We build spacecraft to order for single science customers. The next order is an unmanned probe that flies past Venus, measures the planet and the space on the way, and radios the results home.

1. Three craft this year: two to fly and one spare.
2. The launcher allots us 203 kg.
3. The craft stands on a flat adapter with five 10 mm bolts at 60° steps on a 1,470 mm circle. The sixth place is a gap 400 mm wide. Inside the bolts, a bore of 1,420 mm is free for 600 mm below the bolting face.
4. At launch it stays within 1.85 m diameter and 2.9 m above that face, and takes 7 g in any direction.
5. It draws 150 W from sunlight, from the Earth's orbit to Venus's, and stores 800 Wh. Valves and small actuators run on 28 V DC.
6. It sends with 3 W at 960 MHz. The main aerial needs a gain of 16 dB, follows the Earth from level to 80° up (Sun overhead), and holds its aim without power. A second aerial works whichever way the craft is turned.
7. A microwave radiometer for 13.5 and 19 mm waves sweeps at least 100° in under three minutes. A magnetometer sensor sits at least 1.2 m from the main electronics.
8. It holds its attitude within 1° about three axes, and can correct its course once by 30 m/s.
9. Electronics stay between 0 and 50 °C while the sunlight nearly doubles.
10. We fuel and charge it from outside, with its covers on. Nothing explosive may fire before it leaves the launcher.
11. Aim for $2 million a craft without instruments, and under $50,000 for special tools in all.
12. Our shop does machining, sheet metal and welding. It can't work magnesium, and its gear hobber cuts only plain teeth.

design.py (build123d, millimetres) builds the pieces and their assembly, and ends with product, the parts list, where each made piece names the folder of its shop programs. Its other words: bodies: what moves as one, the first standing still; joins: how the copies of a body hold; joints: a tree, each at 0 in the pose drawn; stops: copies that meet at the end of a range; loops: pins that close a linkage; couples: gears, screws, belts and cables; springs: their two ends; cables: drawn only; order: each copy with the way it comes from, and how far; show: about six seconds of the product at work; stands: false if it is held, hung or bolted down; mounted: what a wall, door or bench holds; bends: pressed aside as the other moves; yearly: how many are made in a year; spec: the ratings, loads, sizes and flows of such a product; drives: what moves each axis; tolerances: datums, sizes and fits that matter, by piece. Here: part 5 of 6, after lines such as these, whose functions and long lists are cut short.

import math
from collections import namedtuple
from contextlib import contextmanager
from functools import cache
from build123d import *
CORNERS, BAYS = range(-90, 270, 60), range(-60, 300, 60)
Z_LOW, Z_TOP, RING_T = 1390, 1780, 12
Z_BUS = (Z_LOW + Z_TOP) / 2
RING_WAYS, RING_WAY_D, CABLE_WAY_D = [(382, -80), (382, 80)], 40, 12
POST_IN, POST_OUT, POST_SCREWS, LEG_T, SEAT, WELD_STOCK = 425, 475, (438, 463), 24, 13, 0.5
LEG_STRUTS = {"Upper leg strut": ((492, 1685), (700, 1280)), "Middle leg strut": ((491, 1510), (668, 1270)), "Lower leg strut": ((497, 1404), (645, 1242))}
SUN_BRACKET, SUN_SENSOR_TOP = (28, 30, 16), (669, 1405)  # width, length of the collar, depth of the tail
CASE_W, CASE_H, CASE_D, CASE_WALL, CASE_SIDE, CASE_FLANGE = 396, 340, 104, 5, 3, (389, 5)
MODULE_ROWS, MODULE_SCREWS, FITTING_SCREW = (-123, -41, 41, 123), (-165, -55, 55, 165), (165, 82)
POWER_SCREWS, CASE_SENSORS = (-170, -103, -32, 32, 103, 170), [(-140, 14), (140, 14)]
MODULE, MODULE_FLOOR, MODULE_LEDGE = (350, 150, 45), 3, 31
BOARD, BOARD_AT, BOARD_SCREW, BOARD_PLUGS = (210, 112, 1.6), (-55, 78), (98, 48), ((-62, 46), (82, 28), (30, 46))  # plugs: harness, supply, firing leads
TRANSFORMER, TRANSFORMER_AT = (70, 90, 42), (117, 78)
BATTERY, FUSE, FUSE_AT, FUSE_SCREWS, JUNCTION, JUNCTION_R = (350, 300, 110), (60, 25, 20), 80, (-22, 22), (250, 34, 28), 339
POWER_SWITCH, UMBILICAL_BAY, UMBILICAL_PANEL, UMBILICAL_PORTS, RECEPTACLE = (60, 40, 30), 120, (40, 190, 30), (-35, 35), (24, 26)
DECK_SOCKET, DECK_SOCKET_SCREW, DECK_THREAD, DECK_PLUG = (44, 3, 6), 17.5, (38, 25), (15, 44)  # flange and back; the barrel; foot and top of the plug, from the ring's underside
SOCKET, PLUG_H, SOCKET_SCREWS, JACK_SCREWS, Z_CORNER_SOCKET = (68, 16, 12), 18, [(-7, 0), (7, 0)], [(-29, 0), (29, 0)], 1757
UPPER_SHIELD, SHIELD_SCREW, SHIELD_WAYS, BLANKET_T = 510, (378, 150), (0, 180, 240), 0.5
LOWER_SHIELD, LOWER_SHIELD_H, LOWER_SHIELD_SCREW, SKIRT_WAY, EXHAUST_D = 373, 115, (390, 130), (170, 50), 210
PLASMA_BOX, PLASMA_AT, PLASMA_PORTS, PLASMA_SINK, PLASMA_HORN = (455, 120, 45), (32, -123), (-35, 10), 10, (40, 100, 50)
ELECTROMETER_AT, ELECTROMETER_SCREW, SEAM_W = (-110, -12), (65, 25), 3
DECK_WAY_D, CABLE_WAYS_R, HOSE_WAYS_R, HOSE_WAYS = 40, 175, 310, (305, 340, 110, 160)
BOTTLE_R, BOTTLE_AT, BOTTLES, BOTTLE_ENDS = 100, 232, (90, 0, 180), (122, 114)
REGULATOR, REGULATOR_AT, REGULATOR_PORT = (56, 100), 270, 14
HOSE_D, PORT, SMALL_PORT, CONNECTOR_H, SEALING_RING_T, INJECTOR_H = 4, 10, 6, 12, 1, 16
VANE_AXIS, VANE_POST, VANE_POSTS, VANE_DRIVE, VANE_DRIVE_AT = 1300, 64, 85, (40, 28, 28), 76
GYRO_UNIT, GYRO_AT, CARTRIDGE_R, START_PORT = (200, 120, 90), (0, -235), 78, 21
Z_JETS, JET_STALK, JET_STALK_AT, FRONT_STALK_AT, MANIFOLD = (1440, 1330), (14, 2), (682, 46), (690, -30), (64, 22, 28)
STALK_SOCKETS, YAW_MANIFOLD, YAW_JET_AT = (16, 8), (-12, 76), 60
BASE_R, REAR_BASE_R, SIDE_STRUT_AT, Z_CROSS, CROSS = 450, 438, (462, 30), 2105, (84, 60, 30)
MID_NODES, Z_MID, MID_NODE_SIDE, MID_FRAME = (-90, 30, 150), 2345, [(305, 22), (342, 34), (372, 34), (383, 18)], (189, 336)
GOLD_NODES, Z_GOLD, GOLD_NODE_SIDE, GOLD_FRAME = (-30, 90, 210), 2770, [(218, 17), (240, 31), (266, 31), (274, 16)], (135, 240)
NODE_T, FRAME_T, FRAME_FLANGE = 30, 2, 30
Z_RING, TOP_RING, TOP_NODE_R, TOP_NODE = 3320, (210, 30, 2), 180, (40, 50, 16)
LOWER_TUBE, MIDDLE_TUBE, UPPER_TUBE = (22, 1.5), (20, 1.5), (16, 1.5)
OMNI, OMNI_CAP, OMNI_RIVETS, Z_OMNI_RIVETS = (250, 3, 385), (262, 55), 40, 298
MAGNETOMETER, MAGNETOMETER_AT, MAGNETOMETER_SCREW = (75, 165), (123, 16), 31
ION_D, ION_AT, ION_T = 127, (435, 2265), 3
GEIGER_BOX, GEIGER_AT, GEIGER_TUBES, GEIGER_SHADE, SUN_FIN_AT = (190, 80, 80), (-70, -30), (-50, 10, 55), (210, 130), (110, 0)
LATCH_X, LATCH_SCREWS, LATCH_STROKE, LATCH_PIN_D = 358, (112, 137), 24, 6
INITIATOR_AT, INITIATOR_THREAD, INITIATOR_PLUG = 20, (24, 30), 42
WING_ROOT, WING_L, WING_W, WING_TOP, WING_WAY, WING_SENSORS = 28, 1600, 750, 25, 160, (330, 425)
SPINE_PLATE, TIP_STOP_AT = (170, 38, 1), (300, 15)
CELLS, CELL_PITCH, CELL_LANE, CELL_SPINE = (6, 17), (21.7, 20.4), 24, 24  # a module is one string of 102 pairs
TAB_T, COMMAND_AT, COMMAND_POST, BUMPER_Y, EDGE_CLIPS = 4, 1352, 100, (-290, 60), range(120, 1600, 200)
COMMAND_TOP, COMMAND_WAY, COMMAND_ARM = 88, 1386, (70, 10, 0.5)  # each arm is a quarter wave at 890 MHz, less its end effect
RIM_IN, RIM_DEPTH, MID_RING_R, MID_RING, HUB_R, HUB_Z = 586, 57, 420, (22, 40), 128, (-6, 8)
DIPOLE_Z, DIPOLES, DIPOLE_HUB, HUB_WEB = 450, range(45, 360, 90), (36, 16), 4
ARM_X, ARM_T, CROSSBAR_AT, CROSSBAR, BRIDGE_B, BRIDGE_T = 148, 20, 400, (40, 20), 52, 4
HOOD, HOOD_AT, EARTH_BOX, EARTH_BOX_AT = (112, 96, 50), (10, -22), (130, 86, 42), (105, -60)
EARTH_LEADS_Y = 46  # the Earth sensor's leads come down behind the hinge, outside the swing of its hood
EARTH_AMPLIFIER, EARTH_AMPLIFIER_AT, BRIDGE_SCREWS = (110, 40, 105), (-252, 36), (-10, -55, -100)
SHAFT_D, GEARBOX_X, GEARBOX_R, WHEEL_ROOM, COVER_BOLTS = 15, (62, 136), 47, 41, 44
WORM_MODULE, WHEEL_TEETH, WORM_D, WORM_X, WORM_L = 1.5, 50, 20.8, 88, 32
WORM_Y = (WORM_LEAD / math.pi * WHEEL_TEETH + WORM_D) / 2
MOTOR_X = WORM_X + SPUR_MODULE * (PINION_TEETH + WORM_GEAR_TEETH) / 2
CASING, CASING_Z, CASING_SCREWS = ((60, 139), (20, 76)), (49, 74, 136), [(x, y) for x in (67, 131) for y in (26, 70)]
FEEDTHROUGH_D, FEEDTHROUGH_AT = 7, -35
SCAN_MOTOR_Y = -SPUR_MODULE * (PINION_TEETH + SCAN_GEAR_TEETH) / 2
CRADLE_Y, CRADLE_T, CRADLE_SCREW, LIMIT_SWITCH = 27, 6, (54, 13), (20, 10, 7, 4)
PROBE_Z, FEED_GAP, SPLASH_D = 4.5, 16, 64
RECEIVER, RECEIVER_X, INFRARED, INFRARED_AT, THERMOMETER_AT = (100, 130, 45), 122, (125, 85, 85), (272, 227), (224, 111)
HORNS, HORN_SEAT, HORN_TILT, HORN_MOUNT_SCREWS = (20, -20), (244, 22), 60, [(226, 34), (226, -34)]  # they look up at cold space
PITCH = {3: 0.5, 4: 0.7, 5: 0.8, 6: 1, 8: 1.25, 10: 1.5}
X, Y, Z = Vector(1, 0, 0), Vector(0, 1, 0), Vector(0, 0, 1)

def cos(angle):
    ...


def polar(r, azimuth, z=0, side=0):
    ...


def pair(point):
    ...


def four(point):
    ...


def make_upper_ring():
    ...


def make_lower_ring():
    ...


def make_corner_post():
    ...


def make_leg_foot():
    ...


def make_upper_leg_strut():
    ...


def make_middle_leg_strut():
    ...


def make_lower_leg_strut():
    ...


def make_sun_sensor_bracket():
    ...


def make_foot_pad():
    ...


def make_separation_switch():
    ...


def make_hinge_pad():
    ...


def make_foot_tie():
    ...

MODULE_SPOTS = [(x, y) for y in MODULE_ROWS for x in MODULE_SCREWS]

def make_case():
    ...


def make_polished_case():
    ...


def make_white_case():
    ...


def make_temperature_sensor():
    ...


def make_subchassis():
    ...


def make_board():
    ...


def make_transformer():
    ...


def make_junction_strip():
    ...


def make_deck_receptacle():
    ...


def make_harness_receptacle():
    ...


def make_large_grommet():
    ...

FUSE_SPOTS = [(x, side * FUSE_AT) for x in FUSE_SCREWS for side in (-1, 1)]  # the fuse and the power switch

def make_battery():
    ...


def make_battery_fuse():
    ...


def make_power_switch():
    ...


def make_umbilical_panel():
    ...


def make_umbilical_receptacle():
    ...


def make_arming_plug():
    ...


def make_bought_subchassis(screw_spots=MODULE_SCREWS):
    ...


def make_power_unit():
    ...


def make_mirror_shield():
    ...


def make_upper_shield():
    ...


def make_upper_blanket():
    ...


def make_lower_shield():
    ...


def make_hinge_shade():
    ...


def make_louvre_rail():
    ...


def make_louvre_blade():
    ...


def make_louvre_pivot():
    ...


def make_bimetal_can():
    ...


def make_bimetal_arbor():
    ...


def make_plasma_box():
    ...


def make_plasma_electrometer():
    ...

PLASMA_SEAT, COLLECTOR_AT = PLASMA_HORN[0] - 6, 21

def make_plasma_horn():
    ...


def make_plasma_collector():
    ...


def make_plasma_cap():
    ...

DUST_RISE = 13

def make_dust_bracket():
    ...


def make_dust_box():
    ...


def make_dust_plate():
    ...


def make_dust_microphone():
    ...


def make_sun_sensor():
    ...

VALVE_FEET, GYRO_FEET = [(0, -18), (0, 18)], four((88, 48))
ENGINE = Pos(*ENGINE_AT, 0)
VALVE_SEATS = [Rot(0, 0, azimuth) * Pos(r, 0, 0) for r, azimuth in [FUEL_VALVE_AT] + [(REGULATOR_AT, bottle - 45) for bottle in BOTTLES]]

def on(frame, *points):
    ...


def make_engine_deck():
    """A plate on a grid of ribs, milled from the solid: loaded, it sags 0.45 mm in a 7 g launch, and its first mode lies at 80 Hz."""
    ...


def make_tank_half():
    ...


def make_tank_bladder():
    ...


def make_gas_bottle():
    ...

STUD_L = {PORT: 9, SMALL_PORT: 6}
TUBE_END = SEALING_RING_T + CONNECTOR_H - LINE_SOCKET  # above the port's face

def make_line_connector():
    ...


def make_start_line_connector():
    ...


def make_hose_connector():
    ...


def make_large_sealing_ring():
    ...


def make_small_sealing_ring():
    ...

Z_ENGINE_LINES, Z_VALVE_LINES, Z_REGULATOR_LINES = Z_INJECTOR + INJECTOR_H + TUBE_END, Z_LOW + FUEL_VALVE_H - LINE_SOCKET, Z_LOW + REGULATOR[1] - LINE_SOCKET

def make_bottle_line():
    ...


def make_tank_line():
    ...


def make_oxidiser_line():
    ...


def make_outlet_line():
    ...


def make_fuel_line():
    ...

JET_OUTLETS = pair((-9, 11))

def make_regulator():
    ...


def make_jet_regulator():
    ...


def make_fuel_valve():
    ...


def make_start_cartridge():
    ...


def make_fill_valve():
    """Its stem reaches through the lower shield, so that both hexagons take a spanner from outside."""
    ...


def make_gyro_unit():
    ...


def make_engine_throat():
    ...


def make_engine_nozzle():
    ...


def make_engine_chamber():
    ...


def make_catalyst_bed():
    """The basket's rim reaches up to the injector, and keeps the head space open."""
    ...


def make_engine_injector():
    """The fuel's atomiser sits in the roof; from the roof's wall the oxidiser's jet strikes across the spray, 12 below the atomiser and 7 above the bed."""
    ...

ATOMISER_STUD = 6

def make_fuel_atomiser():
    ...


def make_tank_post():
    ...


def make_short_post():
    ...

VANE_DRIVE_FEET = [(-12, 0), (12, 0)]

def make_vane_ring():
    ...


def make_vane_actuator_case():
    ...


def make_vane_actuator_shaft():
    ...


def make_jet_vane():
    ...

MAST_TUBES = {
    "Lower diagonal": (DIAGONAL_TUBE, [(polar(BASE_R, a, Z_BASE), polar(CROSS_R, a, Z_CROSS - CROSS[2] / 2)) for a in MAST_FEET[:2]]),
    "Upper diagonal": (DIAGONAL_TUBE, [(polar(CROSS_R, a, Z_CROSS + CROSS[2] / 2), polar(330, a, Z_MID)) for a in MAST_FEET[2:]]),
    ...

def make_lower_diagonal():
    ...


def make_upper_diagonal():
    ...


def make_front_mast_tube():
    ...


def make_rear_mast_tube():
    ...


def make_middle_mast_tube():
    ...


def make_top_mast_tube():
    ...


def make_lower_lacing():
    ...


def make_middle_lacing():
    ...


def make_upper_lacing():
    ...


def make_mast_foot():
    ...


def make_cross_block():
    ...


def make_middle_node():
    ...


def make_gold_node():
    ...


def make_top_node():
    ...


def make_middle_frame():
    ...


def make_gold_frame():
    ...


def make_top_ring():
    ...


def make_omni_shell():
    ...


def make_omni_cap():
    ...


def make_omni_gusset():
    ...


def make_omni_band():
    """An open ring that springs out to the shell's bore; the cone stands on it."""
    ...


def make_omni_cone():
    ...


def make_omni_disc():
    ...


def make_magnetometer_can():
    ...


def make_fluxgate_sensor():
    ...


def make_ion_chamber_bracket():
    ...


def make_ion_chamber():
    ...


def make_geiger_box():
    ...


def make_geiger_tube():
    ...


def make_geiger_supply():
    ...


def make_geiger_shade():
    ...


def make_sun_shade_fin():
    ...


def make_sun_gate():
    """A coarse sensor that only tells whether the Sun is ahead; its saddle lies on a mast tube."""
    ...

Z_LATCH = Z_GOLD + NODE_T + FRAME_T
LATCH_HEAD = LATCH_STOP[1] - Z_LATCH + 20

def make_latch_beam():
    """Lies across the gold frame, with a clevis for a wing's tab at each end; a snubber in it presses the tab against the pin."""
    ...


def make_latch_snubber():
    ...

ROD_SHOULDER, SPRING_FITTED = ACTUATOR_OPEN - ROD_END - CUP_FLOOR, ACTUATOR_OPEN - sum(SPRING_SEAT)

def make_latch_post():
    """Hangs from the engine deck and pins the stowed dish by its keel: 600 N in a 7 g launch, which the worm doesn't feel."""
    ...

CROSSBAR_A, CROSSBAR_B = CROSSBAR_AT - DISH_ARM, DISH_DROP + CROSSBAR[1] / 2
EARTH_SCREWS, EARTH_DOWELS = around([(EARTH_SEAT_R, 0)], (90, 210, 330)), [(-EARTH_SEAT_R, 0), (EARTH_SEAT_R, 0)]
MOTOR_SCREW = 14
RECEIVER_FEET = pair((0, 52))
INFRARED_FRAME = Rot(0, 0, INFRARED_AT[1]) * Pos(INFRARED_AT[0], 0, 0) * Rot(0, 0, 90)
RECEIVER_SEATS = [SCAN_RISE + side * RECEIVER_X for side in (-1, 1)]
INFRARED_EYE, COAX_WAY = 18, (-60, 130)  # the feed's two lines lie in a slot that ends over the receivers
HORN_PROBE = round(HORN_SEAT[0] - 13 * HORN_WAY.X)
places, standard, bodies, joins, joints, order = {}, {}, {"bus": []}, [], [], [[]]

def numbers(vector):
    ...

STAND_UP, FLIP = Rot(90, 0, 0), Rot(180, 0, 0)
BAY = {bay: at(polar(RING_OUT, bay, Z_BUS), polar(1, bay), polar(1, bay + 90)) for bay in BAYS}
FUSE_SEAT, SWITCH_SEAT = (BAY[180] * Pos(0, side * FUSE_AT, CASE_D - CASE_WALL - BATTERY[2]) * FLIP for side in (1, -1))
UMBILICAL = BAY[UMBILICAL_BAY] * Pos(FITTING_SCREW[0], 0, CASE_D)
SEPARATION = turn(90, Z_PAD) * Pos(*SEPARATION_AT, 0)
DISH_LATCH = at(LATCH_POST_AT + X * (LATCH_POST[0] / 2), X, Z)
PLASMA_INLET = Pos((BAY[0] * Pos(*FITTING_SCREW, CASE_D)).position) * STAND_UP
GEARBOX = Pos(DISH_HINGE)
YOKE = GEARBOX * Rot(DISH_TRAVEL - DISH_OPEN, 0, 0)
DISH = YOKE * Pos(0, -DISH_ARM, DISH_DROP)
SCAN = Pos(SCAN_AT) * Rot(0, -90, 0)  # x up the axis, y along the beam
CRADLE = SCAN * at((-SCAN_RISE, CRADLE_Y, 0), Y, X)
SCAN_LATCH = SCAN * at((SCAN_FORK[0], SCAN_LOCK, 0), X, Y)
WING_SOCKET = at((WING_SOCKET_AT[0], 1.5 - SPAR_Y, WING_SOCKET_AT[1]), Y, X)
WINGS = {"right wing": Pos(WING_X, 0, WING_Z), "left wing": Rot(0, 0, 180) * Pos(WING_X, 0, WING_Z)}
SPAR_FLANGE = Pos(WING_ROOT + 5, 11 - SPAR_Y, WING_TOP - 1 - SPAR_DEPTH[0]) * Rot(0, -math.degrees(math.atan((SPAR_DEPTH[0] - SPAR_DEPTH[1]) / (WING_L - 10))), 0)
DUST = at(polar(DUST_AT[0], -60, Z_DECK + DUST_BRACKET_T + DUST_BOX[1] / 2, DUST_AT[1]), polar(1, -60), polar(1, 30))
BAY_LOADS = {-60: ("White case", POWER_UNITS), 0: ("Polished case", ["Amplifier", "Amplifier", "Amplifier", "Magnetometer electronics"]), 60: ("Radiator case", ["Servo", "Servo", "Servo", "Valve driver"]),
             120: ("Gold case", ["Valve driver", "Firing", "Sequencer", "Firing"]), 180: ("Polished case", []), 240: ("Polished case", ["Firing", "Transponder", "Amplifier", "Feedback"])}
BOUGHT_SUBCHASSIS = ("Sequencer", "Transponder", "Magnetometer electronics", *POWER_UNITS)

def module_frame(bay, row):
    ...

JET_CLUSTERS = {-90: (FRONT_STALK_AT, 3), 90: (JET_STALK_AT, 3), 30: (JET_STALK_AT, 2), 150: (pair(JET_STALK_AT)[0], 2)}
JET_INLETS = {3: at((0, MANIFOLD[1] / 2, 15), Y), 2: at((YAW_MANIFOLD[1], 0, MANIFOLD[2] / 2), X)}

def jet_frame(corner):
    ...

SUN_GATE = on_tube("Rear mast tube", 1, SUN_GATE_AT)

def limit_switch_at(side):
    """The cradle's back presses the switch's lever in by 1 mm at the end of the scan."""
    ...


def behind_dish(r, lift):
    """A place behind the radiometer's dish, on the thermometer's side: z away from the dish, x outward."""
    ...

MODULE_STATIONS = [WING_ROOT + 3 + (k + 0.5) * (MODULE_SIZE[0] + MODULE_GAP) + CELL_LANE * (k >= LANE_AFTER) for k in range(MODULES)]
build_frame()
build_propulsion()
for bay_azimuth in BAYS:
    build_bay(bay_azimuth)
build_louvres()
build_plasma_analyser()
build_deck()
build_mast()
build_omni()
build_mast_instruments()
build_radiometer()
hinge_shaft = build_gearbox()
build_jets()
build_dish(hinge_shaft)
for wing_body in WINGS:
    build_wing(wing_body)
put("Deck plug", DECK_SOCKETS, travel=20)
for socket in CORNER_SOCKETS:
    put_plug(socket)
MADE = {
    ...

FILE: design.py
    ("PET", "black plastic"): ["Command antenna disc"],
    ("PET", "#c4c9d1 plastic"): ["Upper blanket"],
    ("PS", "white plastic"): ["Feed window"],
    ("FR4", "green plastic"): ["Servo board", "Valve driver board", "Amplifier board", "Firing board", "Feedback board"],
}


def female(d, points, depth, z=0):
    return [{"male": False, "d": d, "pitch": PITCH[d], "from": [x, y, z], "to": [x, y, z + depth]} for x, y in points]


def male(d, length):
    return [{"male": True, "d": d, "pitch": PITCH[d], "from": [0, 0, 0], "to": [0, 0, -length]}]


def coupling(outside, d, pitch, start, end):
    """The thread by which a plug's ring draws it onto its receptacle."""
    return [{"male": outside, "d": d, "pitch": pitch, "from": numbers(start), "to": numbers(end)}]


DISH_MOTOR = "size 15 three-phase variable-reluctance stepping motor, 15 degree steps, 28 V DC 6 W with 360:1 gearhead and slip clutch"
SCAN_MOTOR = "size 11 sealed three-phase variable-reluctance stepping motor, 15 degree steps, 28 V DC 3 W with 1000:1 gearhead and slip clutch"
VANE_ACTUATOR = "jet vane torque actuator 28 V 5 W with feedback potentiometer"
PIN_PULLER, DAMPER, BIMETAL = "pyrotechnic pin puller 6 mm with two initiators", "silicone oil damper with spring seat", "bimetal coil actuator, 13 to 27 C"
SUBCHASSIS_THREADS, POWER_THREADS = ([{"male": False, "d": 4, "pitch": PITCH[4], "from": [x, 0, MODULE[2] / 2], "to": [x, 9, MODULE[2] / 2]} for x in row] for row in (MODULE_SCREWS, POWER_SCREWS))
VALVE_THREADS = female(5, VALVE_FEET, 12) + female(PORT, [(0, 0)], PORT)
DECK_COUPLING = (DECK_THREAD[0], 1.5, Z * DECK_PLUG[0], Z * DECK_THREAD[1])
INITIATOR_THREADS = [thread for side in (-1, 1) for thread in coupling(True, 10, 0.75, *[Vector(0, side * y, INITIATOR_AT) for y in INITIATOR_THREAD])]
SPHERICAL, SWITCH = "spherical plain bearing GE 8 C, PTFE lined", "sealed lever limit switch with changeover contact, 48 V 1 A"
# Bought units: what is ordered, finish, grams, threads
BOUGHT = {
    "Transformer": ("potted transformer-rectifier, 50 V 2400 Hz in, 30 V 20 W out", "dark grey paint", 620, []),
    "Booster regulator": ("DC-DC converter, 24 to 50 V in, 52 V 200 W out", "gold", 2800, POWER_THREADS),
    "Battery charger": ("battery charger, 37 to 50 V in, 0.5 A out, ending at 35.3 V", "gold", 1500, POWER_THREADS),
    "Main inverter": ("self-starting static inverter, 52 V in, 50 V 2400 Hz 120 W out", "gold", 2200, POWER_THREADS),
    "Motor inverter": ("two-phase static inverter, 52 V in, 26 V 400 Hz 40 W out", "gold", 1800, POWER_THREADS),
    "Magnetometer electronics": ("fluxgate drive oscillator and demodulators 50 V 6 W", "gold", 1700, SUBCHASSIS_THREADS),
    "Geiger supply": ("high-voltage supply with pulse shapers, 50 V 0.4 W in, 900 V out", "gold", 70, []),
    "Power switch": ("latching changeover contactor 75 V 15 A with a blocking diode for each source", "dark grey paint", 160, []),
    "Umbilical receptacle": ("keyed umbilical receptacle, 19 contacts, 75 V 10 A", "stainless steel", 35, []),
    "Arming plug": ("keyed safe and arm receptacle with its arming plug, 50 V 5 A", "#c8351e paint", 45, []),
    "Separation switch": ("sealed plunger switch 50 V 5 A", "stainless steel", 25, male(6, 12)),
    "Temperature sensor": ("bonded resistance thermometer, 5 kilohm full bridge", "white paint", 1, []),
    "Latch snubber": ("silicone cord 16 mm, 24 long", "grey rubber", 6, []),
    **{f"Lacing {size[0]}": ("glass lacing twine, wound as a band", "white plastic", 0.5, []) for size in (LOWER_TUBE, MIDDLE_TUBE, UPPER_TUBE)},
    "Battery": ("sealed silver-zinc battery 27 V 37 Ah, 1000 Wh", "gold", 15000, female(4, MODULE_SPOTS, 10) + female(4, FUSE_SPOTS, -8, BATTERY[2])),
    "Battery fuse": ("fuse holder with 10 A fuse, 125 V DC", "black plastic", 40, []),
    "Transponder": ("transponder 50 V 2400 Hz 25 W, 890 MHz in, 960 MHz 3 W out, with antenna switch", "gold", 4200, SUBCHASSIS_THREADS),
    "Sequencer": ("sequencer with autopilot logic, command decoder and data encoder 50 V 2400 Hz 8 W, with 2400 and 400 Hz clocks", "gold", 4500, SUBCHASSIS_THREADS),
    "Plasma collector": ("gridded plasma collector cup, 24 mm", "stainless steel", 25, []),
    "Gas bottle": ("Ti-6Al-4V nitrogen bottle 21 MPa, 3.8 litres, with compression port", "titanium", 1700, female(8, [(0, 0)], 14, -BOTTLE_ENDS[0])),
    "Line connector": ("male connector M10 with nut and ferrule for 6.35 mm tube", "stainless steel", 12, male(PORT, STUD_L[PORT])),
    "Hose connector": ("male connector M6 with nut and ferrule for 4 mm hose", "stainless steel", 6, male(SMALL_PORT, STUD_L[SMALL_PORT])),
    "Large sealing ring": ("soft aluminium sealing ring DIN 7603 A 10 x 14 x 1", "aluminium", 0.2, []),
    "Small sealing ring": ("soft aluminium sealing ring DIN 7603 A 6 x 10 x 1", "aluminium", 0.1, []),
    "Start line connector": ("male connector M6 with nut and ferrule for 3.175 mm tube", "stainless steel", 6, male(SMALL_PORT, STUD_L[SMALL_PORT])),
    "Wheel pin": ("heavy-duty coiled spring pin ISO 8748, 5 x 28", "stainless steel", 3, []),
    "Bimetal coil can": (BIMETAL, "aluminium", 6, []),
    "Bimetal coil arbor": (BIMETAL, "brass", 2, []),

    "Plasma electrometer": ("plasma electrometer and sweep amplifier 50 V 1 W", "gold", 900, female(3, four(ELECTROMETER_SCREW), 8)),
    "Dust microphone": ("crystal microphone with amplifier 50 V 0.1 W", "brass", 120, []),
    "Primary Sun sensor": ("cadmium sulphide Sun sensor", "white paint", 60, []),
    "Secondary Sun sensor": ("cadmium sulphide Sun sensor, wide angle", "white paint", 45, []),
    "Sun gate": ("cadmium sulphide Sun gate with saddle for a 22 mm tube", "white paint", 40, []),
    "Tank bladder": ("butyl rubber tank bladder, 200 mm", "black rubber", 90, []),
    "Catalyst bed": ("alumina pellet catalyst bed in a stainless screen basket", "stainless steel", 180, []),
    "Fuel atomiser": ("full-cone swirl nozzle M10, 120 degrees, 0.11 kg/s at 3 bar", "stainless steel", 5, male(PORT, ATOMISER_STUD)),
    "Gas regulator": ("nitrogen regulator 21 MPa to 16 bar with explosive start valve, relief valve, fill port and compression ports", "stainless steel", 750, VALVE_THREADS),
    "Jet regulator": ("nitrogen regulator 21 MPa to 1 bar with explosive start valve, relief valve, fill port and two 4 mm outlets", "stainless steel", 750, VALVE_THREADS),
    "Fuel valve": ("explosive start and shut-off valve with fill port and 6.35 mm compression ports", "stainless steel", 280, VALVE_THREADS),
    "Oxidiser cartridge": ("oxidiser start cartridge with explosive valve", "stainless steel", 200, female(5, [(0, 0)], 12)),
    "Fill valve": ("long-stem fill and drain valve M10, 21 MPa, with sealed cap", "stainless steel", 160, male(PORT, STUD_L[PORT])),
    "Gyro unit": ("three rate-integrating gyros and accelerometer 26 V 400 Hz 15 W", "black paint", 4200, female(5, GYRO_FEET, 12)),
    "Vane actuator case": (VANE_ACTUATOR, "stainless steel", 140, female(4, VANE_DRIVE_FEET, -9, VANE_DRIVE[2] / 2)),
    "Vane actuator shaft": (VANE_ACTUATOR, "stainless steel", 6, []),
    "Gas jet": ("nitrogen jet with solenoid valve 28 V 2 W", "gold", 55, male(8, 7.5)),
    "Fluxgate sensor": ("three-axis fluxgate magnetometer sensor", "white plastic", 450, []),
    "Ion chamber": ("argon ion chamber, 127 mm stainless sphere", "#3c3a44 paint", 590, female(6, [(0, 0)], -12)),
    "Geiger tube": ("Geiger tube with shield", "stainless steel", 110, []),
    "Pin puller body": (PIN_PULLER, "stainless steel", 110, male(10, 11) + INITIATOR_THREADS),
    "Pin puller pin": (PIN_PULLER, "stainless steel", 18, []),
    "Initiator plug": ("keyed two-pin initiator plug with coupling ring, 75 V 20 A pulse", "stainless steel", 8, coupling(False, 10, 0.75, *[Z * z for z in INITIATOR_THREAD])),
    "Solar cell module": ("module of 204 silicon cells 10 x 20 with cover glass, blocking diode and 50 V shunt zener, 45 V 3.75 W", "#34283a paint", 143, []),
    "Hinge pin": ("grooved clevis pin 8 x 39", "stainless steel", 17, []),
    "Actuator pin": ("grooved clevis pin 6 x 39", "stainless steel", 10, []),
    "Hinge bearing ring": (SPHERICAL, "stainless steel", 3, []),
    "Hinge bearing ball": (SPHERICAL, "stainless steel", 4, []),
    "Thrust washer": ("PTFE-faced thrust washer ISO 6525, 10 x 20 x 1.5", "bronze", 2.7, []),
    "Edge clip": ("bonded cable clip", "aluminium", 2, []),
    "Wing damper cylinder": (DAMPER, "blackened steel", 240, []),
    "Wing damper rod": (DAMPER, "stainless steel", 70, [{"male": True, "d": 5, "pitch": PITCH[5], "from": [0, 0, ROD_SHOULDER], "to": [0, 0, ROD_SHOULDER + 14]}]),
    "Earth sensor": ("photomultiplier Earth sensor head", "black paint", 420, female(4, EARTH_SCREWS, 10)),
    "Earth sensor supply": ("photomultiplier supply 50 V 2 W", "gold", 260, []),
    "Earth sensor amplifier": ("Earth sensor chopper amplifier 50 V 3 W", "gold", 380, []),
    "Worm wheel": ("throated worm wheel, module 1.5, 50 teeth, one start, right hand, bronze CuSn12, bored 15", "bronze", 700, []),
    "Feedthrough": ("glass-sealed feedthrough 7 mm, four pins, 75 V 2 A", "gold", 1.5, []),
    "Dish motor case": (DISH_MOTOR, "stainless steel", 290, female(3, pair((0, MOTOR_SCREW)), 8)),
    "Dish motor shaft": (DISH_MOTOR, "stainless steel", 7, []),
    "Scan motor case": (SCAN_MOTOR, "stainless steel", 170, []),
    "Scan motor shaft": (SCAN_MOTOR, "stainless steel", 7, []),
    "Dish potentiometer case": ("hollow-shaft potentiometer 15 mm, 5 kilohm", "black plastic", 22, []),
    "Dish potentiometer rotor": ("hollow-shaft potentiometer 15 mm, 5 kilohm", "brass", 10, []),
    "Scan potentiometer case": ("hollow-shaft potentiometer 10 mm, 5 kilohm", "black plastic", 22, []),
    "Scan potentiometer rotor": ("hollow-shaft potentiometer 10 mm, 5 kilohm", "brass", 8, []),
    "Rotary joint case": ("through-bore coaxial rotary joint 50 ohm with slip ring", "gold", 230, []),
    "Rotary joint rotor": ("through-bore coaxial rotary joint 50 ohm with slip ring", "gold", 50, []),
    "Limit switch": (SWITCH, "black plastic", 4, []),
    "Switch lever": (SWITCH, "stainless steel", 0.3, []),
    "Junction strip": ("harness terminal block with keyed connectors, 75 V 10 A", "gold", 330, []),
    "Deck receptacle": ("keyed circular flange receptacle, 37 contacts and 2 coaxial, 75 V 7.5 A", "aluminium", 55, coupling(True, *DECK_COUPLING)),
    "Deck plug": ("keyed circular plug with coupling ring, 37 contacts and 2 coaxial, 75 V 7.5 A", "aluminium", 50, coupling(False, *DECK_COUPLING)),
    "Harness receptacle": ("keyed rectangular receptacle, 43 contacts and 2 coaxial, 75 V 7.5 A", "gold", 22, female(3, JACK_SCREWS, -9, SOCKET[2])),
    "Harness plug": ("keyed rectangular plug with hood, 43 contacts and 2 coaxial, 75 V 7.5 A", "gold", 30, []),
    "Large grommet": ("silicone cable grommet 40", "grey rubber", 3, []),
    "Small grommet": ("silicone cable grommet 12", "grey rubber", 0.4, []),
    "Microwave receiver": ("crystal video microwave receiver 50 V 3 W", "#8d99ad paint", 2100, female(4, RECEIVER_FEET, 10)),
    "Infrared detector": ("two-channel infrared bolometer with chopper 50 V 2 W", "black paint", 800, []),
}

# ---- Harness ----

cables = []
Z_HARNESS, HARNESS_R, DROP_R, Z_SKIRT_WAY = Z_TOP - RING_T - JUNCTION[2], 335, 350, Z_LOW - LOWER_SHIELD_H + SKIRT_WAY[1]
LACED, WHITE, BRAIDED, OVER_MODULE = "silver", "white plastic", "stainless steel", MODULE[2] + 16


def cable(d, finish, *route, bend=4):
    """Runs through corner points and bends at so many diameters; a name sets the body that holds the points after it."""
    body, points = "bus", []
    for item in route:
        if isinstance(item, str):
            body = item
        else:
            points.append((body, Vector(item)))
    legs = [b - a for (_, a), (_, b) in zip(points, points[1:])]
    through = [(*points[0], legs[0])]
    for (body, corner), before, after in zip(points[1:], legs, legs[1:]):
        back = min(max(2, bend * d * math.tan(math.radians(before.get_angle(after) / 2))), (corner - through[-1][1]).length - 0.5, after.length * (0.9 if after is legs[-1] else 0.5))
        through += [(body, corner - before.normalized() * back, before), (body, corner + after.normalized() * back, after)]
    cables.append({"d": d, "finish": finish, "through": [[body, numbers(point), numbers(way.normalized())] for body, point, way in through + [(*points[-1], legs[-1])]]})


def from_ring(bay, side):
    return polar(HARNESS_R, bay, Z_HARNESS, side)


def from_strip(bay, side):
    return polar(JUNCTION_R + JUNCTION[1] / 2, bay, Z_HARNESS + 6, side)


def into_module(bay, row, side):
    return [polar(DROP_R, bay, Z_HARNESS, side), *on(module_frame(bay, row), (side, MODULE[1] + 15, OVER_MODULE))] if row < MODULE_ROWS[-1] else [from_strip(bay, side)]


def strip_end(corner, hand, z):
    return polar(JUNCTION_R, corner + 30 * hand, z, -hand * JUNCTION[0] / 2)


def from_deck(bay, side, out=0):
    return [polar(RING_WAYS[0][0] + out, bay, Z_TOP - RING_T + DECK_PLUG[1] + rise, side) for rise in (0, 30)]


def from_corner(corner, side):
    return [polar(POST_OUT + SOCKET[2] + PLUG_H / 2, corner, Z_CORNER_SOCKET - SOCKET[1] / 2 - drop, side) for drop in (0, 25)]


def down_leg(corner, side):
    top, bottom = (polar(r, corner, z, side) for r, z in LEG_STRUTS["Upper leg strut"])
    return [*from_corner(corner, side), (top + bottom) / 2]


def into_initiator(puller, end, *before):
    """The last bend of a firing lead; before: the corners that lead to it, in the puller's frame."""
    return on(puller, *before, (0, (INITIATOR_PLUG + 22) * end, INITIATOR_AT), (0, INITIATOR_PLUG * end, INITIATOR_AT))


def up_tube(name, k, d, swing=0, part=(0.12, 0.9)):
    """Laced to a mast tube, on its outer side or swung round it."""
    (size, _), (low, high) = MAST_TUBES[name][0], MAST_TUBES[name][1][k]
    way = (high - low).normalized()
    out = way.cross(Vector(low.X + high.X, low.Y + high.Y, 0)).cross(way).normalized().rotate(Axis((0, 0, 0), way), swing)
    return [low + (high - low) * share + out * ((size + d) / 2 + 1) for share in part]


def past_node(azimuth, r, z, side=0):
    return [polar(r, azimuth, z - 12, side), polar(r, azimuth, z + NODE_T + 12, side)]


def wire_bus():
    for corner in CORNERS:  # the ring harness, from strip to strip
        cable(14, LACED, strip_end(corner, -1, Z_HARNESS + 18), polar(JUNCTION_R / cos(30), corner, Z_HARNESS + 18), strip_end(corner, 1, Z_HARNESS + 18))
        for hand in (-1, 1):  # to the post's receptacle
            cable(8, LACED, strip_end(corner, hand, Z_HARNESS + 4), *[polar(r, corner, z, 24 * hand) for r, z in ((400, Z_HARNESS + 4), (450, Z_CORNER_SOCKET), (POST_OUT, Z_CORNER_SOCKET))])
    for bay in SHIELD_WAYS:  # to the receptacles in the deck
        for r, side in [(r, side + shift) for r, side in RING_WAYS for shift in (-6, 0, 6)]:
            cable(4, LACED, from_strip(bay, side), polar(r + 4, bay, Z_HARNESS + 6, side), polar(r + 4, bay, Z_TOP - RING_T - sum(DECK_SOCKET[1:]), side))
    (plug_x, plug_y), (link_x, link_y), (fire_x, fire_y) = ((BOARD_AT[0] + x, BOARD_AT[1] + y) for x, y in BOARD_PLUGS)
    top, over = MODULE_LEDGE + BOARD[2], OVER_MODULE
    for bay, (_, boards) in BAY_LOADS.items():
        for k, row in enumerate(MODULE_ROWS[:len(boards)]):
            module, side = module_frame(bay, row), plug_x + 15 - 5 * k
            bought = boards[k] in BOUGHT_SUBCHASSIS
            cable(4, LACED, *into_module(bay, row, side), *on(module, (plug_x, plug_y, over), (plug_x, plug_y, MODULE[2] if bought else top)))
            if boards[k] == "Firing":  # the armed supply, and the twisted pairs to the initiators
                for x, y in ((link_x, link_y), (fire_x, fire_y)):
                    cable(4, WHITE, *into_module(bay, row, x / 2 - 4 * k), *on(module, (x, y, over), (x, y, top)))
            elif not bought:
                x, y, lid = *TRANSFORMER_AT, MODULE_FLOOR + TRANSFORMER[2]
                cable(3, LACED, *into_module(bay, row, x - 4 * k), *on(module, (x, y + 30, over), (x, y + 30, lid)))
                cable(3, WHITE, *on(module, (x, y, lid), (x, y, over), (link_x, link_y, over), (link_x, link_y, top)))
            if boards[k] == "Feedback":  # the scan motor's phases and its limit switches
                cable(4, WHITE, *into_module(bay, row, fire_x), *on(module, (fire_x, fire_y, over), (fire_x, fire_y, top)))
    cable(4, WHITE, *on(FUSE_SEAT, (FUSE[0] / 2, 0, 15), (FUSE[0] / 2 + 25, 0, 15), (FUSE[0] / 2 + 25, 0, 0)))
    cable(4, WHITE, *on(FUSE_SEAT, (-FUSE[0] / 2, 0, 12), (-FUSE[0], 0, 12)), *on(SWITCH_SEAT, (-FUSE[0], 0, 12), (-POWER_SWITCH[0] / 2, 0, 12)))
    cable(10, LACED, from_ring(180, 0), polar(DROP_R - 10, 180, Z_BUS - FUSE_AT), *on(SWITCH_SEAT, (0, 0, POWER_SWITCH[2])))
    for lane, y in enumerate(UMBILICAL_PORTS):
        cable(6, LACED, *from_corner(UMBILICAL_BAY + 30, -21 - 6 * lane), *on(UMBILICAL, (50 + 7 * lane, y, 12), (0, y, 12), (0, y, UMBILICAL_PANEL[2] - 12)))
    cable(3, WHITE, *down_leg(90, -15), *on(SEPARATION, (-25, -40, 95), (0, 0, 70), (0, 0, 24)))
    for lane, (x, y) in enumerate(CASE_SENSORS):
        z, side = CASE_D + 1.5, math.copysign(1, x)
        cable(2, WHITE, *from_corner(-90, 30 + 2 * lane), *on(BAY[-60], (-208, -176, 70), (2 * side, -176, 85), (2 * side, -176, z + 1), (4 * side, -148, z), (x - 5 * side, -68, z), (x, y - 4, z)))
    cable(8, LACED, from_ring(240, 120), (-40, -260, Z_BUS), (-40, -260, Z_LOW + GYRO_UNIT[2]))
    for azimuth in BOTTLES:
        cable(3, WHITE, polar(HARNESS_R / cos(15), azimuth - 45, Z_HARNESS), polar(330, azimuth - 45, Z_LOW + 75), polar(REGULATOR_AT + 22, azimuth - 45, Z_LOW + 75))
    for side in (-1, 1):  # start and shut-off
        cable(3, WHITE, from_ring(60, 20 + 5 * side), polar(180, 45, Z_BUS + 5 * side), *on(Pos(0, 0, Z_LOW) * VALVE_SEATS[0], (30 * side, 45, 75), (60 * side, 25, 18), (60 * side, 0, 18), (36 * side, 0, 18)))
    cable(3, WHITE, from_ring(240, 15), *on(ENGINE, (-105, -100, Z_LOW + 85), (-50, -CARTRIDGE_R, Z_LOW + 65), (-11, -CARTRIDGE_R, Z_LOW + 65)))
    for k, (azimuth, round_about) in enumerate(((180, []), (90, [170, 125]), (270, []), (0, [270, 325]))):
        drop = polar(CABLE_WAYS_R, 225, 0, 6 * k - 9)
        cable(3, WHITE, from_ring(240, 5 * k - 110), drop + Z * Z_BUS, drop + Z * VANE_AXIS, *on(ENGINE, *[polar(155, a, VANE_AXIS) for a in round_about], polar(135, azimuth, VANE_AXIS), polar(VANE_DRIVE_AT + VANE_DRIVE[0] / 2, azimuth, VANE_AXIS)))
    for end in (-1, 1):  # firing leads of the dish latch
        drop = polar(CABLE_WAYS_R, 315, 0, 4 * end)
        cable(3, WHITE, from_ring(-60, 4 * end), drop + Z * Z_BUS, drop + Z * (Z_LOW - 75), *into_initiator(DISH_LATCH, end, (80, 4 * end, 12), (36, 4 * end, 12), (26, 64 * end, INITIATOR_AT)))
    face = BAY[0] * Pos(*PLASMA_AT, CASE_D)
    cable(4, LACED, *from_corner(-30, 27), *on(face, (-PLASMA_BOX[0] / 2 - 24, PLASMA_PORTS[1], 22), (-185, PLASMA_PORTS[1], 22)))
    cable(3, WHITE, *from_deck(240, 80), (-60, -340, Z_TOP + 12), (170, -300, Z_TOP + 12), *on(DUST, (0, DUST_RISE, -45), (0, DUST_RISE, 26), (20, DUST_RISE, 26)))
    cable(3, WHITE, *from_corner(30, -27), *on(PLASMA_INLET, (-10, COLLECTOR_AT + 20, -45), (PLASMA_HORN[0] / 2, COLLECTOR_AT + 6, -45), (PLASMA_HORN[0] / 2, COLLECTOR_AT + 6, -11.9)))
    for corner in (-30, 30, 150, 210):
        cable(3, WHITE, *down_leg(corner, -15), *[polar(SUN_SENSOR_TOP[0] - 8, corner, SUN_SENSOR_TOP[1] + 12, side) for side in (-36, -14)])


def wire_jets():
    for corner, ((r, side), count) in JET_CLUSTERS.items():
        frame, hand = jet_frame(corner), math.copysign(1, side)
        ends = [[(x, 0, 65), (x, 0, 25)] for x in (-43, 43)] + [[(-20, 0, 70), (-20, 0, 36), (4, 0, 36)]] if count == 3 else [[(20, 22 * hand, 70), (25, 22 * hand, z), (30, 0, z), (YAW_JET_AT - 10, 0, z)] for z in (MANIFOLD[2] + 11, -11)]
        for k in range(count):
            cable(2.5, WHITE, *down_leg(corner, hand * (15 + 3 * k)), *on(frame, *ends[k]))
    # Braided PTFE hoses at 1 bar, one from each outlet of the two jet regulators: cluster, regulator, outlet, notch in the skirt
    for (corner, seat, outlet, bay, hand), hole in zip(((-90, 2, 0, 240, 1), (30, 2, 1, 60, -1), (90, 3, 0, 60, 1), (150, 3, 1, 120, 1)), HOSE_WAYS):
        (_, side), count = JET_CLUSTERS[corner]
        port, down = on(VALVE_SEATS[seat], (*JET_OUTLETS[outlet], Z_REGULATOR_LINES))[0], polar(HOSE_WAYS_R, hole, Z_SKIRT_WAY)
        skirt = [polar(out, bay, Z_SKIRT_WAY, hand * SKIRT_WAY[0]) for out in (330, 405)]
        way_out = polar(490, corner, Z_SKIRT_WAY, side if count == 3 else math.copysign(130, side))
        cable(HOSE_D, BRAIDED, port, port + Z * 45, down + Z * 190, down, *skirt, way_out, *on(jet_frame(corner) * JET_INLETS[count], (0, 0, 50), (0, 0, TUBE_END)))


def wire_mast():
    def left(lift):
        return [*from_deck(240, -80 - lift), (-300, -335 - lift, Z_TOP + 75), *up_tube("Front mast tube", 0, 8 + 2 * lift, 0, (0.12, 0.85)), *past_node(-90, 366 + lift, Z_MID, -44 - lift / 2),
                *up_tube("Middle mast tube", 0, 8 + 2 * lift, 0, (0.15, 0.8)), *past_node(210, 284 + lift, Z_GOLD)]

    def right(lift):
        return [*from_deck(0, 80 - lift), *up_tube("Rear mast tube", 0, 8 + 2 * lift, -45, (0.2, 0.85)), *past_node(30, 392 + lift, Z_MID), *up_tube("Middle mast tube", 2, 8 + 2 * lift, 0, (0.12, 0.8)), *past_node(-30, 284 + lift, Z_GOLD)]

    cable(8, LACED, *left(0), *up_tube("Top mast tube", 5, 8, -60, (0.15, 0.75)), (-45, -110, Z_RING - 75), (0, 0, Z_RING - 60), (0, 0, Z_RING + OMNI[2] + OMNI_CAP[1] - 6))
    cable(8, LACED, *right(0), *up_tube("Top mast tube", 0, 8, 40, (0.15, 0.82)), *on(Pos(*MAGNETOMETER_AT, Z_RING - TOP_RING[2]), (0, -95, -8), (0, -20, -8), (0, 0, -20)))
    for side, route in ((1, right), (-1, left)):  # firing leads, one to each initiator
        z, puller = Z_LATCH + LATCH_HEAD + INITIATOR_AT, Pos(side * LATCH_X, 0, Z_LATCH + LATCH_HEAD)
        for end in (-1, 1):
            loop = into_initiator(puller, end, (-25 * side, 25 * end, 75), (0, 64 * end, 65))
            cable(4, WHITE, *route(8 + 2 * end), (side * (LATCH_X - 60), -45, z - 10), *loop, bend=6)
    shelf = Pos(*GEIGER_AT, Z_MID + NODE_T + FRAME_T)
    for k, x in enumerate(GEIGER_TUBES):
        cable(3, LACED, *from_deck(0, 4 * k - 86), *up_tube("Front mast tube", 1, 3, 120 + 16 * k, (0.12, 0.85)), *on(shelf, (4 * k - 4, 0, -70), (4 * k - 4, 0, 12), (x, 0, 22 if k == 1 else 12), (x, 0, 35)))
    cable(3, LACED, *from_deck(0, -90), *up_tube("Front mast tube", 1, 3, 168, (0.12, 0.85)), *on(shelf, (0, 5, -70), (0, 5, 28), (14, 5, 28), (14, GEIGER_BOX[1] / 2 - 17, 28)))
    cable(4, LACED, *from_deck(0, -72), *up_tube("Front mast tube", 1, 4, 85, (0.12, 0.8)), (60, -345, Z_MID - 20), (75, -ION_AT[0], Z_MID - 10), (14, -ION_AT[0], Z_MID - 10))
    cable(3, WHITE, *from_deck(180, -80), *on(SUN_GATE, (-10, -30, -60), (-45, -25, -25), (-45, -25, 15), (14, -28, 12), (14, -8, 12)))


def wire_radiometer():
    def to_bracket(lane):
        return [*from_deck(180, 70 + 4 * lane), *up_tube("Lower diagonal", 0, 3, -100 - 15 * lane, (0.2, 0.85)), (-50 - 3.5 * lane, 45, Z_CROSS - 30)]

    cable(3, LACED, *to_bracket(0), *on(SCAN, (-45, -85, 8), (-60, SCAN_MOTOR_Y - 12, 0), (-60, SCAN_MOTOR_Y, 0), (-43, SCAN_MOTOR_Y, 0)))
    cable(3, LACED, *to_bracket(1), *on(SCAN, (-38, -45, 30), (-38, -11.7, 11.7)))
    for lane, side, before in ((2, 1, []), (3, -1, [(-40, -110, 40), (-40, -105, -36)])):
        back = limit_switch_at(side) - LIMIT_SWITCH[0] / 2
        cable(2, WHITE, *to_bracket(lane), *on(SCAN, *before, (-10, -75, 34 * side), (0, -45, 28 * side), (0, back, 28 * side)))
    for lane, side, turning in ((4, -1, 240), (5, 1, 228)):  # each receiver's lead comes in along the axis, and only twists
        end = RECEIVER_X + RECEIVER[0] / 2
        cable(3, LACED, *to_bracket(lane), *on(SCAN, (side * 60, -118, 38), (side * turning, -90, 0), (side * turning, 0, 0)), "radiometer", *on(SCAN, (side * end, 0, 0)), bend=6)
    for end in (-1, 1):  # firing leads of the scan latch
        cable(3, WHITE, *from_deck(0, 80 + 2 * end, 10), *up_tube("Rear mast tube", 0, 3, 15 * end - 110, (0.2, 0.85)), *up_tube("Upper diagonal", 0, 3, 15 * end - 90, (0.85, 0.35)),
              *into_initiator(SCAN_LATCH, end, (-70 - 2 * end, -100, 50), (-30, 64 * end, 30)))
    for side, x in zip((-1, 1), COAX_WAY):  # coaxial lines from the feed and the reference horns to the receivers
        cable(2.2, "copper", "radiometer", *on(CRADLE, (side * 3, 0, PROBE_Z), (x - 20 * side, 0, PROBE_Z), (x - 6 * side, 0, 1.1)))
    (low, high), beside, z = (x + RECEIVER[0] / 2 for x in RECEIVER_SEATS), RECEIVER[1] / 2 + 4, -5
    for y, run in zip(HORNS, ([(high, HORNS[0], z)], [(HORN_PROBE, -beside, z), (low + 25, -beside, z), (low + 12, -50, z), (low, -50, z)])):
        cable(2.2, "copper", "radiometer", *on(CRADLE, (HORN_PROBE, y, CRADLE_T + 12), (HORN_PROBE, y, z), *run))
    cable(3, LACED, "radiometer", *on(CRADLE, (-100, -RECEIVER[1] / 2, -30), (-100, -95, -35)), *on(CRADLE * INFRARED_FRAME * FLIP, (0, -INFRARED[1] / 2 - 25, 50), (0, -30, 50)))
    along = [behind_dish(r, lift).position for r, lift in ((THERMOMETER_AT[0] - 6, 2), (185, 2), (148, 2), (110, 3))]
    cable(2, WHITE, "radiometer", *along, *on(CRADLE, (-50, 85, -15), (-50, RECEIVER[1] / 2, -15)))


def wire_dish():
    top = CASING_Z[2]
    cable(3, WHITE, *down_leg(-90, 15), *on(GEARBOX, (WORM_X, WORM_Y, top + 45), (WORM_X, WORM_Y, top + 3)))
    cable(3, WHITE, *on(GEARBOX, (WORM_X, WORM_Y, top - 2), (WORM_X, WORM_Y, top - 30), (MOTOR_X - 18, WORM_Y, top - 42)))
    rim = [(GEARBOX_X[1] + 3, *tuple(polar(GEARBOX_R + 2.5, a))[:2]) for a in range(90, 180, 15)]
    cable(2, WHITE, *down_leg(-90, 18), *on(GEARBOX, (143, 85, 130), (143, 25, 52), *rim, (146.5, -50, 0), (146.5, FEEDTHROUGH_AT, 0), (GEARBOX_X[1] + 6, FEEDTHROUGH_AT, 0)))
    cable(2, WHITE, *on(GEARBOX, (GEARBOX_X[1] + 1, FEEDTHROUGH_AT, 0), (125, FEEDTHROUGH_AT, 0), (125, -16.5, 0)))
    ends = ([(HOOD_AT[0], HOOD_AT[1] - 32, BRIDGE_B - 14), (HOOD_AT[0], HOOD_AT[1] - 32, BRIDGE_B + 14), (HOOD_AT[0], HOOD_AT[1] - 24, BRIDGE_B + 26)],
            [(EARTH_BOX_AT[0], EARTH_BOX_AT[1] - 42, BRIDGE_B - 14), (EARTH_BOX_AT[0], EARTH_BOX_AT[1] - 42, BRIDGE_B + 14), (EARTH_BOX_AT[0], EARTH_BOX_AT[1] - 30, BRIDGE_B + 26)],
            [(88, -180, 42), (88, -190, -8), (88, EARTH_AMPLIFIER_AT[0], -8), (88, EARTH_AMPLIFIER_AT[0], EARTH_AMPLIFIER_AT[1] - 15)])
    for k, end in enumerate(ends):  # a slack loop over the shaft
        x = 40 + 5 * k
        cable(3, WHITE, *down_leg(-90, 21 + 3 * k), *on(GEARBOX, (x, EARTH_LEADS_Y, 110), (x, EARTH_LEADS_Y, 25)), "dish", *on(YOKE, (x, 28, 34), (x, -22, 34), (x, -54, 38), *end), bend=6)
    cable(6, WHITE, *down_leg(-90, -27), *on(GEARBOX, (-70, 110, 130), (-105, 50, 50), (-105, 11.7, 11.7)))
    x = 7 - ARM_X
    cable(6, WHITE, "dish", *on(YOKE, (x, 0, 9), (x, 0, 44), (x, CROSSBAR_A + 15, 44)), *on(DISH, (-24, CROSSBAR_AT - 15, 30), (-24, HUB_R + 20, -14), (-8, 70, -50), (0, 0, -50), (0, 0, DIPOLE_Z)))
    for a in DIPOLES:
        cable(1, WHITE, "dish", *on(DISH, polar(2, a, DIPOLE_Z), polar(DIPOLE_HUB[0] / 2 - 8, a, DIPOLE_Z)))

def wire_wing(body):
    frame, bay = WINGS[body], 0 if body == "right wing" else 180

    def across_hinge(d, shift):
        side = RING_WAYS[0][1] + shift
        cable(d, WHITE, from_ring(bay, side), polar(DROP_R, bay, Z_HARNESS - 40, side), polar(DROP_R, bay, Z_LOW + 50, side), polar(398, bay, Z_LOW - 40, side), *on(frame, (-110, shift - 200, 70), (-5, shift - 230, -15)),
              body, *on(frame, (70, shift - 230, -95), (170, shift - 230, -95)), *on(frame * WING_SOCKET, (2 * shift, 0, 85 + shift), (2 * shift, 0, SOCKET[2] + PLUG_H)), bend=80 / d)

    def from_socket(end, down):
        return [body, *on(frame * WING_SOCKET, *[(end * (SOCKET[0] / 2 + run), down, SOCKET[2] / 2) for run in (0, 28 - down)])]

    across_hinge(8, 0)
    cable(8, WHITE, *from_socket(-1, 0), *on(frame, (205, -90, -12), (WING_WAY, 0, -18), (WING_WAY, 0, WING_TOP + 5)))
    for side in (-1, 1):  # plus and minus along the cell modules, in enamelled wire
        y, h = side * (CELL_SPINE - 1.5), WING_TOP + 1.3
        cable(2.4, "copper", body, *on(frame, (WING_ROOT + 5, y, h), (WING_ROOT + WING_L - 10, y, h)))
        for s in [WING_ROOT + 9, *MODULE_STATIONS[1:]]:  # the first module's tabs lie before the horn
            for hand in (-1, 1):
                tab = s + 2 * side + hand
                cable(1, "copper", body, *on(frame, (tab, y, h + 0.8), (tab, hand * (CELL_SPINE + 4), h + 0.8)))
        cable(2.4, "copper", body, *on(frame, (WING_WAY, 0, h + 4), (WING_WAY + 12, y / 2, h + 4), (WING_WAY + 25, y, h)))
    if bay == 0:
        feed, z = COMMAND_AT - 12, WING_TOP - 2 - COMMAND_POST + 2
        for d, shift in ((3, 6), (3, 9), (2, -6), (2, -8)):
            across_hinge(d, shift)
        cable(3, WHITE, *from_socket(1, -5), *on(frame, (390, -34, 1), (feed - 70, -8, 1), (feed - 14, 0, -20), (feed - 9, 0, z + 4)), bend=8)
        for a in DIPOLES:  # the phasing lines of the turnstile
            cable(1, "copper", body, *on(frame, (feed - 9, 0, z + 4), *[polar(10, b, z + 2) + X * feed for b in range(180, a, 45 if a > 180 else -45)[1:]], polar(17, a, z - 1) + X * feed))
        top = WING_TOP + SPINE_PLATE[2] + COMMAND_TOP + 1
        cable(3, WHITE, *from_socket(1, -1.5), *on(frame, (384, -26, 1), (feed - 70, 14, 1), (COMMAND_WAY - 12, 14, -8), (COMMAND_WAY, 0, 0), (COMMAND_WAY, 0, WING_TOP + 6), (COMMAND_WAY - 2, 10, WING_TOP + 22),
                                              (COMMAND_AT + 8, 10, WING_TOP + 55), (COMMAND_AT, 8, top)), bend=6)
        for side in (-1, 1):
            cable(1, "copper", body, *on(frame, (COMMAND_AT, 8, top), (COMMAND_AT + 7 * side, 2, top)))
        for k, s in enumerate(WING_SENSORS):
            cable(2, WHITE, *from_socket(1, 6 - 3 * k), *on(frame * SPAR_FLANGE, (s - 10, 45, 12), (s, 45, -11), (s, 9, -11)))


# Rails: the solar wings feed the ring harness and its junction strips through their blocking diodes. Their 48 strings give 150 W at 41 V near the Earth and at 38 V near Venus, and
#   their zeners hold a cold wing to 50 V. The battery, 27 V and 35.3 V at the end of its charge, joins through its 10 A fuse, the power switch and a diode, so it gives current only
#   when the wings are dark or overloaded. The umbilical throws the switch, and feeds, charges and checks the craft on the ground, at 40 V through a diode of its own.
#   Only the charger (0.5 A into the battery, from 37 V up) and the booster regulator hang on this rail. The booster gives 52 V 3.8 A to the two inverters. The main inverter gives
#   50 V 2400 Hz 2.4 A to the transponder, the sequencer, the instruments and each subchassis' transformer-rectifier, which gives its board 30 V 0.65 A behind a 1 A fuse and a series
#   diode. The motor inverter gives 26 V 400 Hz 0.6 A to the gyros.
# Plugs: whatever lies outside the bus is plugged in from outside, last of all: the mast and the deck at six round plugs; the legs, cases and dish at one plug on each corner post;
#   each wing on its spar; each initiator at its pin puller.
# Servo boards, bay at 60: six switches and four bridges on the boards' own DC supply, driven by the sequencer's autopilot. Three switches each step the dish motor (0.21 A, by the front
#   leg) and the scan motor (0.11 A, by the left lower diagonal) through their three phases, 200 steps a second; the bridges give pulses of either sign to the four vane actuators
#   (0.18 A each, through the engine deck).
# Feedback board, bay at 240: excites the six potentiometers and buffers their wipers for the data encoder, over the whole track. Two of the scan motor's phases run through its
#   reversing relays, which one limit switch sets and the other resets; swapped, they step it backwards, so the scan turns back at each end.
# Valve driver boards, bays at 60 and 120: ten jets (0.07 A each) by the legs.
# Firing boards, bays at 120 and 240: fifteen relays for fourteen 1 ohm initiators: two in each pin puller (wings and radiometer by the mast, dish through the engine deck), on different
#   boards; three regulators, fuel start, fuel shut-off and oxidiser inside the bus. Each relay shorts its initiator until it empties a 2,000 uF bank into it, 18 A and 0.7 J.
# Amplifier boards, sixteen direct-coupled channels: Sun sensors, in opposed pairs, by the legs and the right wing; Sun gate, radiometer and ion chamber by the mast; Earth sensor over
#   the dish hinge; plasma analyser; dust detector; three thermometers. The fluxgate has its own electronics, and the Geiger tubes their own supply.
# Coaxial lines from the transponder, in the ring harness: omni antenna by the mast, dish through the rotary joint, both command antennas by the right wing.
wire_bus()
wire_jets()
wire_mast()
wire_radiometer()
wire_dish()
for wing_body in WINGS:
    wire_wing(wing_body)


def copies(name, make=None):
    piece = (make or standard[name][1])()
    return [piece.moved(place) for place in places[name]]


if __name__ == "__main__":
    assembly = Compound(children=[
        *copies("Lower ring", make_lower_ring),  # Lower ring
        *copies("Large grommet", make_large_grommet),  # Large grommet
        *copies("Corner post", make_corner_post),  # Corner post
        *copies("Upper leg strut", make_upper_leg_strut),  # Upper leg strut
        *copies("Middle leg strut", make_middle_leg_strut),  # Middle leg strut
        *copies("Lower leg strut", make_lower_leg_strut),  # Lower leg strut
        *copies("Leg foot", make_leg_foot),  # Leg foot
        *copies("Sun sensor bracket", make_sun_sensor_bracket),  # Sun sensor bracket
        *copies("Primary Sun sensor", make_sun_sensor),  # Primary Sun sensor
        *copies("Upper ring", make_upper_ring),  # Upper ring
        *copies("Junction strip", make_junction_strip),  # Junction strip
        *copies("Deck receptacle", make_deck_receptacle),  # Deck receptacle
        *copies("Harness receptacle", make_harness_receptacle),  # Harness receptacle
        *copies("Hinge pad", make_hinge_pad),  # Hinge pad
        *copies("Foot pad", make_foot_pad),  # Foot pad
        *copies("Foot tie", make_foot_tie),  # Foot tie
        *copies("Engine deck", make_engine_deck),  # Engine deck
        *copies("Engine throat", make_engine_throat),  # Engine throat
        *copies("Engine nozzle", make_engine_nozzle),  # Engine nozzle
        *copies("Engine chamber", make_engine_chamber),  # Engine chamber
        *copies("Catalyst bed", make_catalyst_bed),  # Catalyst bed
        *copies("Engine injector", make_engine_injector),  # Engine injector
        *copies("Fuel atomiser", make_fuel_atomiser),  # Fuel atomiser
        *copies("Oxidiser cartridge", make_start_cartridge),  # Oxidiser cartridge
        *copies("Start line connector", make_start_line_connector),  # Start line connector
        *copies("Line connector", make_line_connector),  # Line connector
        *copies("Hose connector", make_hose_connector),  # Hose connector
        *copies("Large sealing ring", make_large_sealing_ring),  # Large sealing ring
        *copies("Small sealing ring", make_small_sealing_ring),  # Small sealing ring
        *copies("Outlet line", make_outlet_line),  # Outlet line
        *copies("Fuel line", make_fuel_line),  # Fuel line
        *copies("Jet regulator", make_jet_regulator),  # Jet regulator
        *copies("Dish latch post", make_latch_post),  # Dish latch post
        *copies("Separation switch", make_separation_switch),  # Separation switch
        *copies("Oxidiser line", make_oxidiser_line),  # Oxidiser line
        *copies("Fuel valve", make_fuel_valve),  # Fuel valve
        *copies("Short post", make_short_post),  # Short post
        *copies("Vane ring", make_vane_ring),  # Vane ring
        *copies("Vane actuator case", make_vane_actuator_case),  # Vane actuator case
        *copies("Vane actuator shaft", make_vane_actuator_shaft),  # Vane actuator shaft
        *copies("Jet vane", make_jet_vane),  # Jet vane
        *copies("Tank post", make_tank_post),  # Tank post
        *copies("Tank half", make_tank_half),  # Tank half
        *copies("Tank bladder", make_tank_bladder),  # Tank bladder
        *copies("Gas bottle", make_gas_bottle),  # Gas bottle
        *copies("Gas regulator", make_regulator),  # Gas regulator
        *copies("Bottle line", make_bottle_line),  # Bottle line
        *copies("Tank line", make_tank_line),  # Tank line
        *copies("Gyro unit", make_gyro_unit),  # Gyro unit
        *copies("Fill valve", make_fill_valve),  # Fill valve
        *copies("Lower shield", make_lower_shield),  # Lower shield
        *copies("Hinge shade", make_hinge_shade),  # Hinge shade
        *copies("White case", make_white_case),  # White case
        *copies("Temperature sensor", make_temperature_sensor),  # Temperature sensor
        *copies("Battery charger", make_power_unit),  # Battery charger
        *copies("Booster regulator", make_power_unit),  # Booster regulator
        *copies("Main inverter", make_power_unit),  # Main inverter
        *copies("Motor inverter", make_power_unit),  # Motor inverter
        *copies("Magnetometer electronics", make_bought_subchassis),  # Magnetometer electronics
        *copies("Radiator case", make_case),  # Radiator case
        *copies("Subchassis", make_subchassis),  # Subchassis
        *copies("Firing board", make_board),  # Firing board
        *copies("Transformer", make_transformer),  # Transformer
        *copies("Polished case", make_polished_case),  # Polished case
        *copies("Amplifier board", make_board),  # Amplifier board
        *copies("Feedback board", make_board),  # Feedback board
        *copies("Gold case", make_case),  # Gold case
        *copies("Servo board", make_board),  # Servo board
        *copies("Valve driver board", make_board),  # Valve driver board
        *copies("Sequencer", make_bought_subchassis),  # Sequencer
        *copies("Battery", make_battery),  # Battery
        *copies("Battery fuse", make_battery_fuse),  # Battery fuse
        *copies("Power switch", make_power_switch),  # Power switch
        *copies("Umbilical panel", make_umbilical_panel),  # Umbilical panel
        *copies("Umbilical receptacle", make_umbilical_receptacle),  # Umbilical receptacle
        *copies("Arming plug", make_arming_plug),  # Arming plug
        *copies("Mirror shield", make_mirror_shield),  # Mirror shield
        *copies("Transponder", make_bought_subchassis),  # Transponder
        *copies("Louvre rail", make_louvre_rail),  # Louvre rail
        *copies("Louvre blade", make_louvre_blade),  # Louvre blade
        *copies("Louvre pivot", make_louvre_pivot),  # Louvre pivot
        *copies("Bimetal coil can", make_bimetal_can),  # Bimetal coil can
        *copies("Bimetal coil arbor", make_bimetal_arbor),  # Bimetal coil arbor
        *copies("Plasma analyser box", make_plasma_box),  # Plasma analyser box
        *copies("Plasma electrometer", make_plasma_electrometer),  # Plasma electrometer
        *copies("Plasma inlet horn", make_plasma_horn),  # Plasma inlet horn
        *copies("Plasma collector", make_plasma_collector),  # Plasma collector
        *copies("Plasma inlet cap", make_plasma_cap),  # Plasma inlet cap
        *copies("Upper shield", make_upper_shield),  # Upper shield
        *copies("Upper blanket", make_upper_blanket),  # Upper blanket
        *copies("Dust detector bracket", make_dust_bracket),  # Dust detector bracket
        *copies("Dust detector box", make_dust_box),  # Dust detector box
        *copies("Dust detector plate", make_dust_plate),  # Dust detector plate
        *copies("Dust microphone", make_dust_microphone),  # Dust microphone
        *copies("Cross block", make_cross_block),  # Cross block
        *copies("Lower diagonal", make_lower_diagonal),  # Lower diagonal
        *copies("Mast foot", make_mast_foot),  # Mast foot
        *copies("Front mast tube", make_front_mast_tube),  # Front mast tube
        *copies("Upper diagonal", make_upper_diagonal),  # Upper diagonal
        *copies("Middle node", make_middle_node),  # Middle node
        *copies("Rear mast tube", make_rear_mast_tube),  # Rear mast tube
        *copies("Middle frame", make_middle_frame),  # Middle frame
        *copies("Middle mast tube", make_middle_mast_tube),  # Middle mast tube
        *copies("Gold frame node", make_gold_node),  # Gold frame node
        *copies("Gold frame", make_gold_frame),  # Gold frame
        *copies("Top mast tube", make_top_mast_tube),  # Top mast tube
        *copies("Top node", make_top_node),  # Top node
        *copies("Lacing 22", make_lower_lacing),  # Lacing 22
        *copies("Lacing 20", make_middle_lacing),  # Lacing 20
        *copies("Lacing 16", make_upper_lacing),  # Lacing 16
        *copies("Top ring", make_top_ring),  # Top ring
        *copies("Magnetometer can", make_magnetometer_can),  # Magnetometer can
        *copies("Fluxgate sensor", make_fluxgate_sensor),  # Fluxgate sensor
        *copies("Omni shell", make_omni_shell),  # Omni shell
        *copies("Omni band", make_omni_band),  # Omni band
        *copies("Omni cone", make_omni_cone),  # Omni cone
        *copies("Omni cap", make_omni_cap),  # Omni cap
        *copies("Omni disc", make_omni_disc),  # Omni disc
        *copies("Omni gusset", make_omni_gusset),  # Omni gusset
        *copies("Sun gate", make_sun_gate),  # Sun gate
        *copies("Geiger box", make_geiger_box),  # Geiger box
        *copies("Geiger shade", make_geiger_shade),  # Geiger shade
        *copies("Geiger tube", make_geiger_tube),  # Geiger tube
        *copies("Geiger supply", make_geiger_supply),  # Geiger supply
        *copies("Sun shade fin", make_sun_shade_fin),  # Sun shade fin
        *copies("Ion chamber bracket", make_ion_chamber_bracket),  # Ion chamber bracket
        *copies("Ion chamber", make_ion_chamber),  # Ion chamber
        *copies("Latch beam", make_latch_beam),  # Latch beam
        *copies("Latch snubber", make_latch_snubber),  # Latch snubber
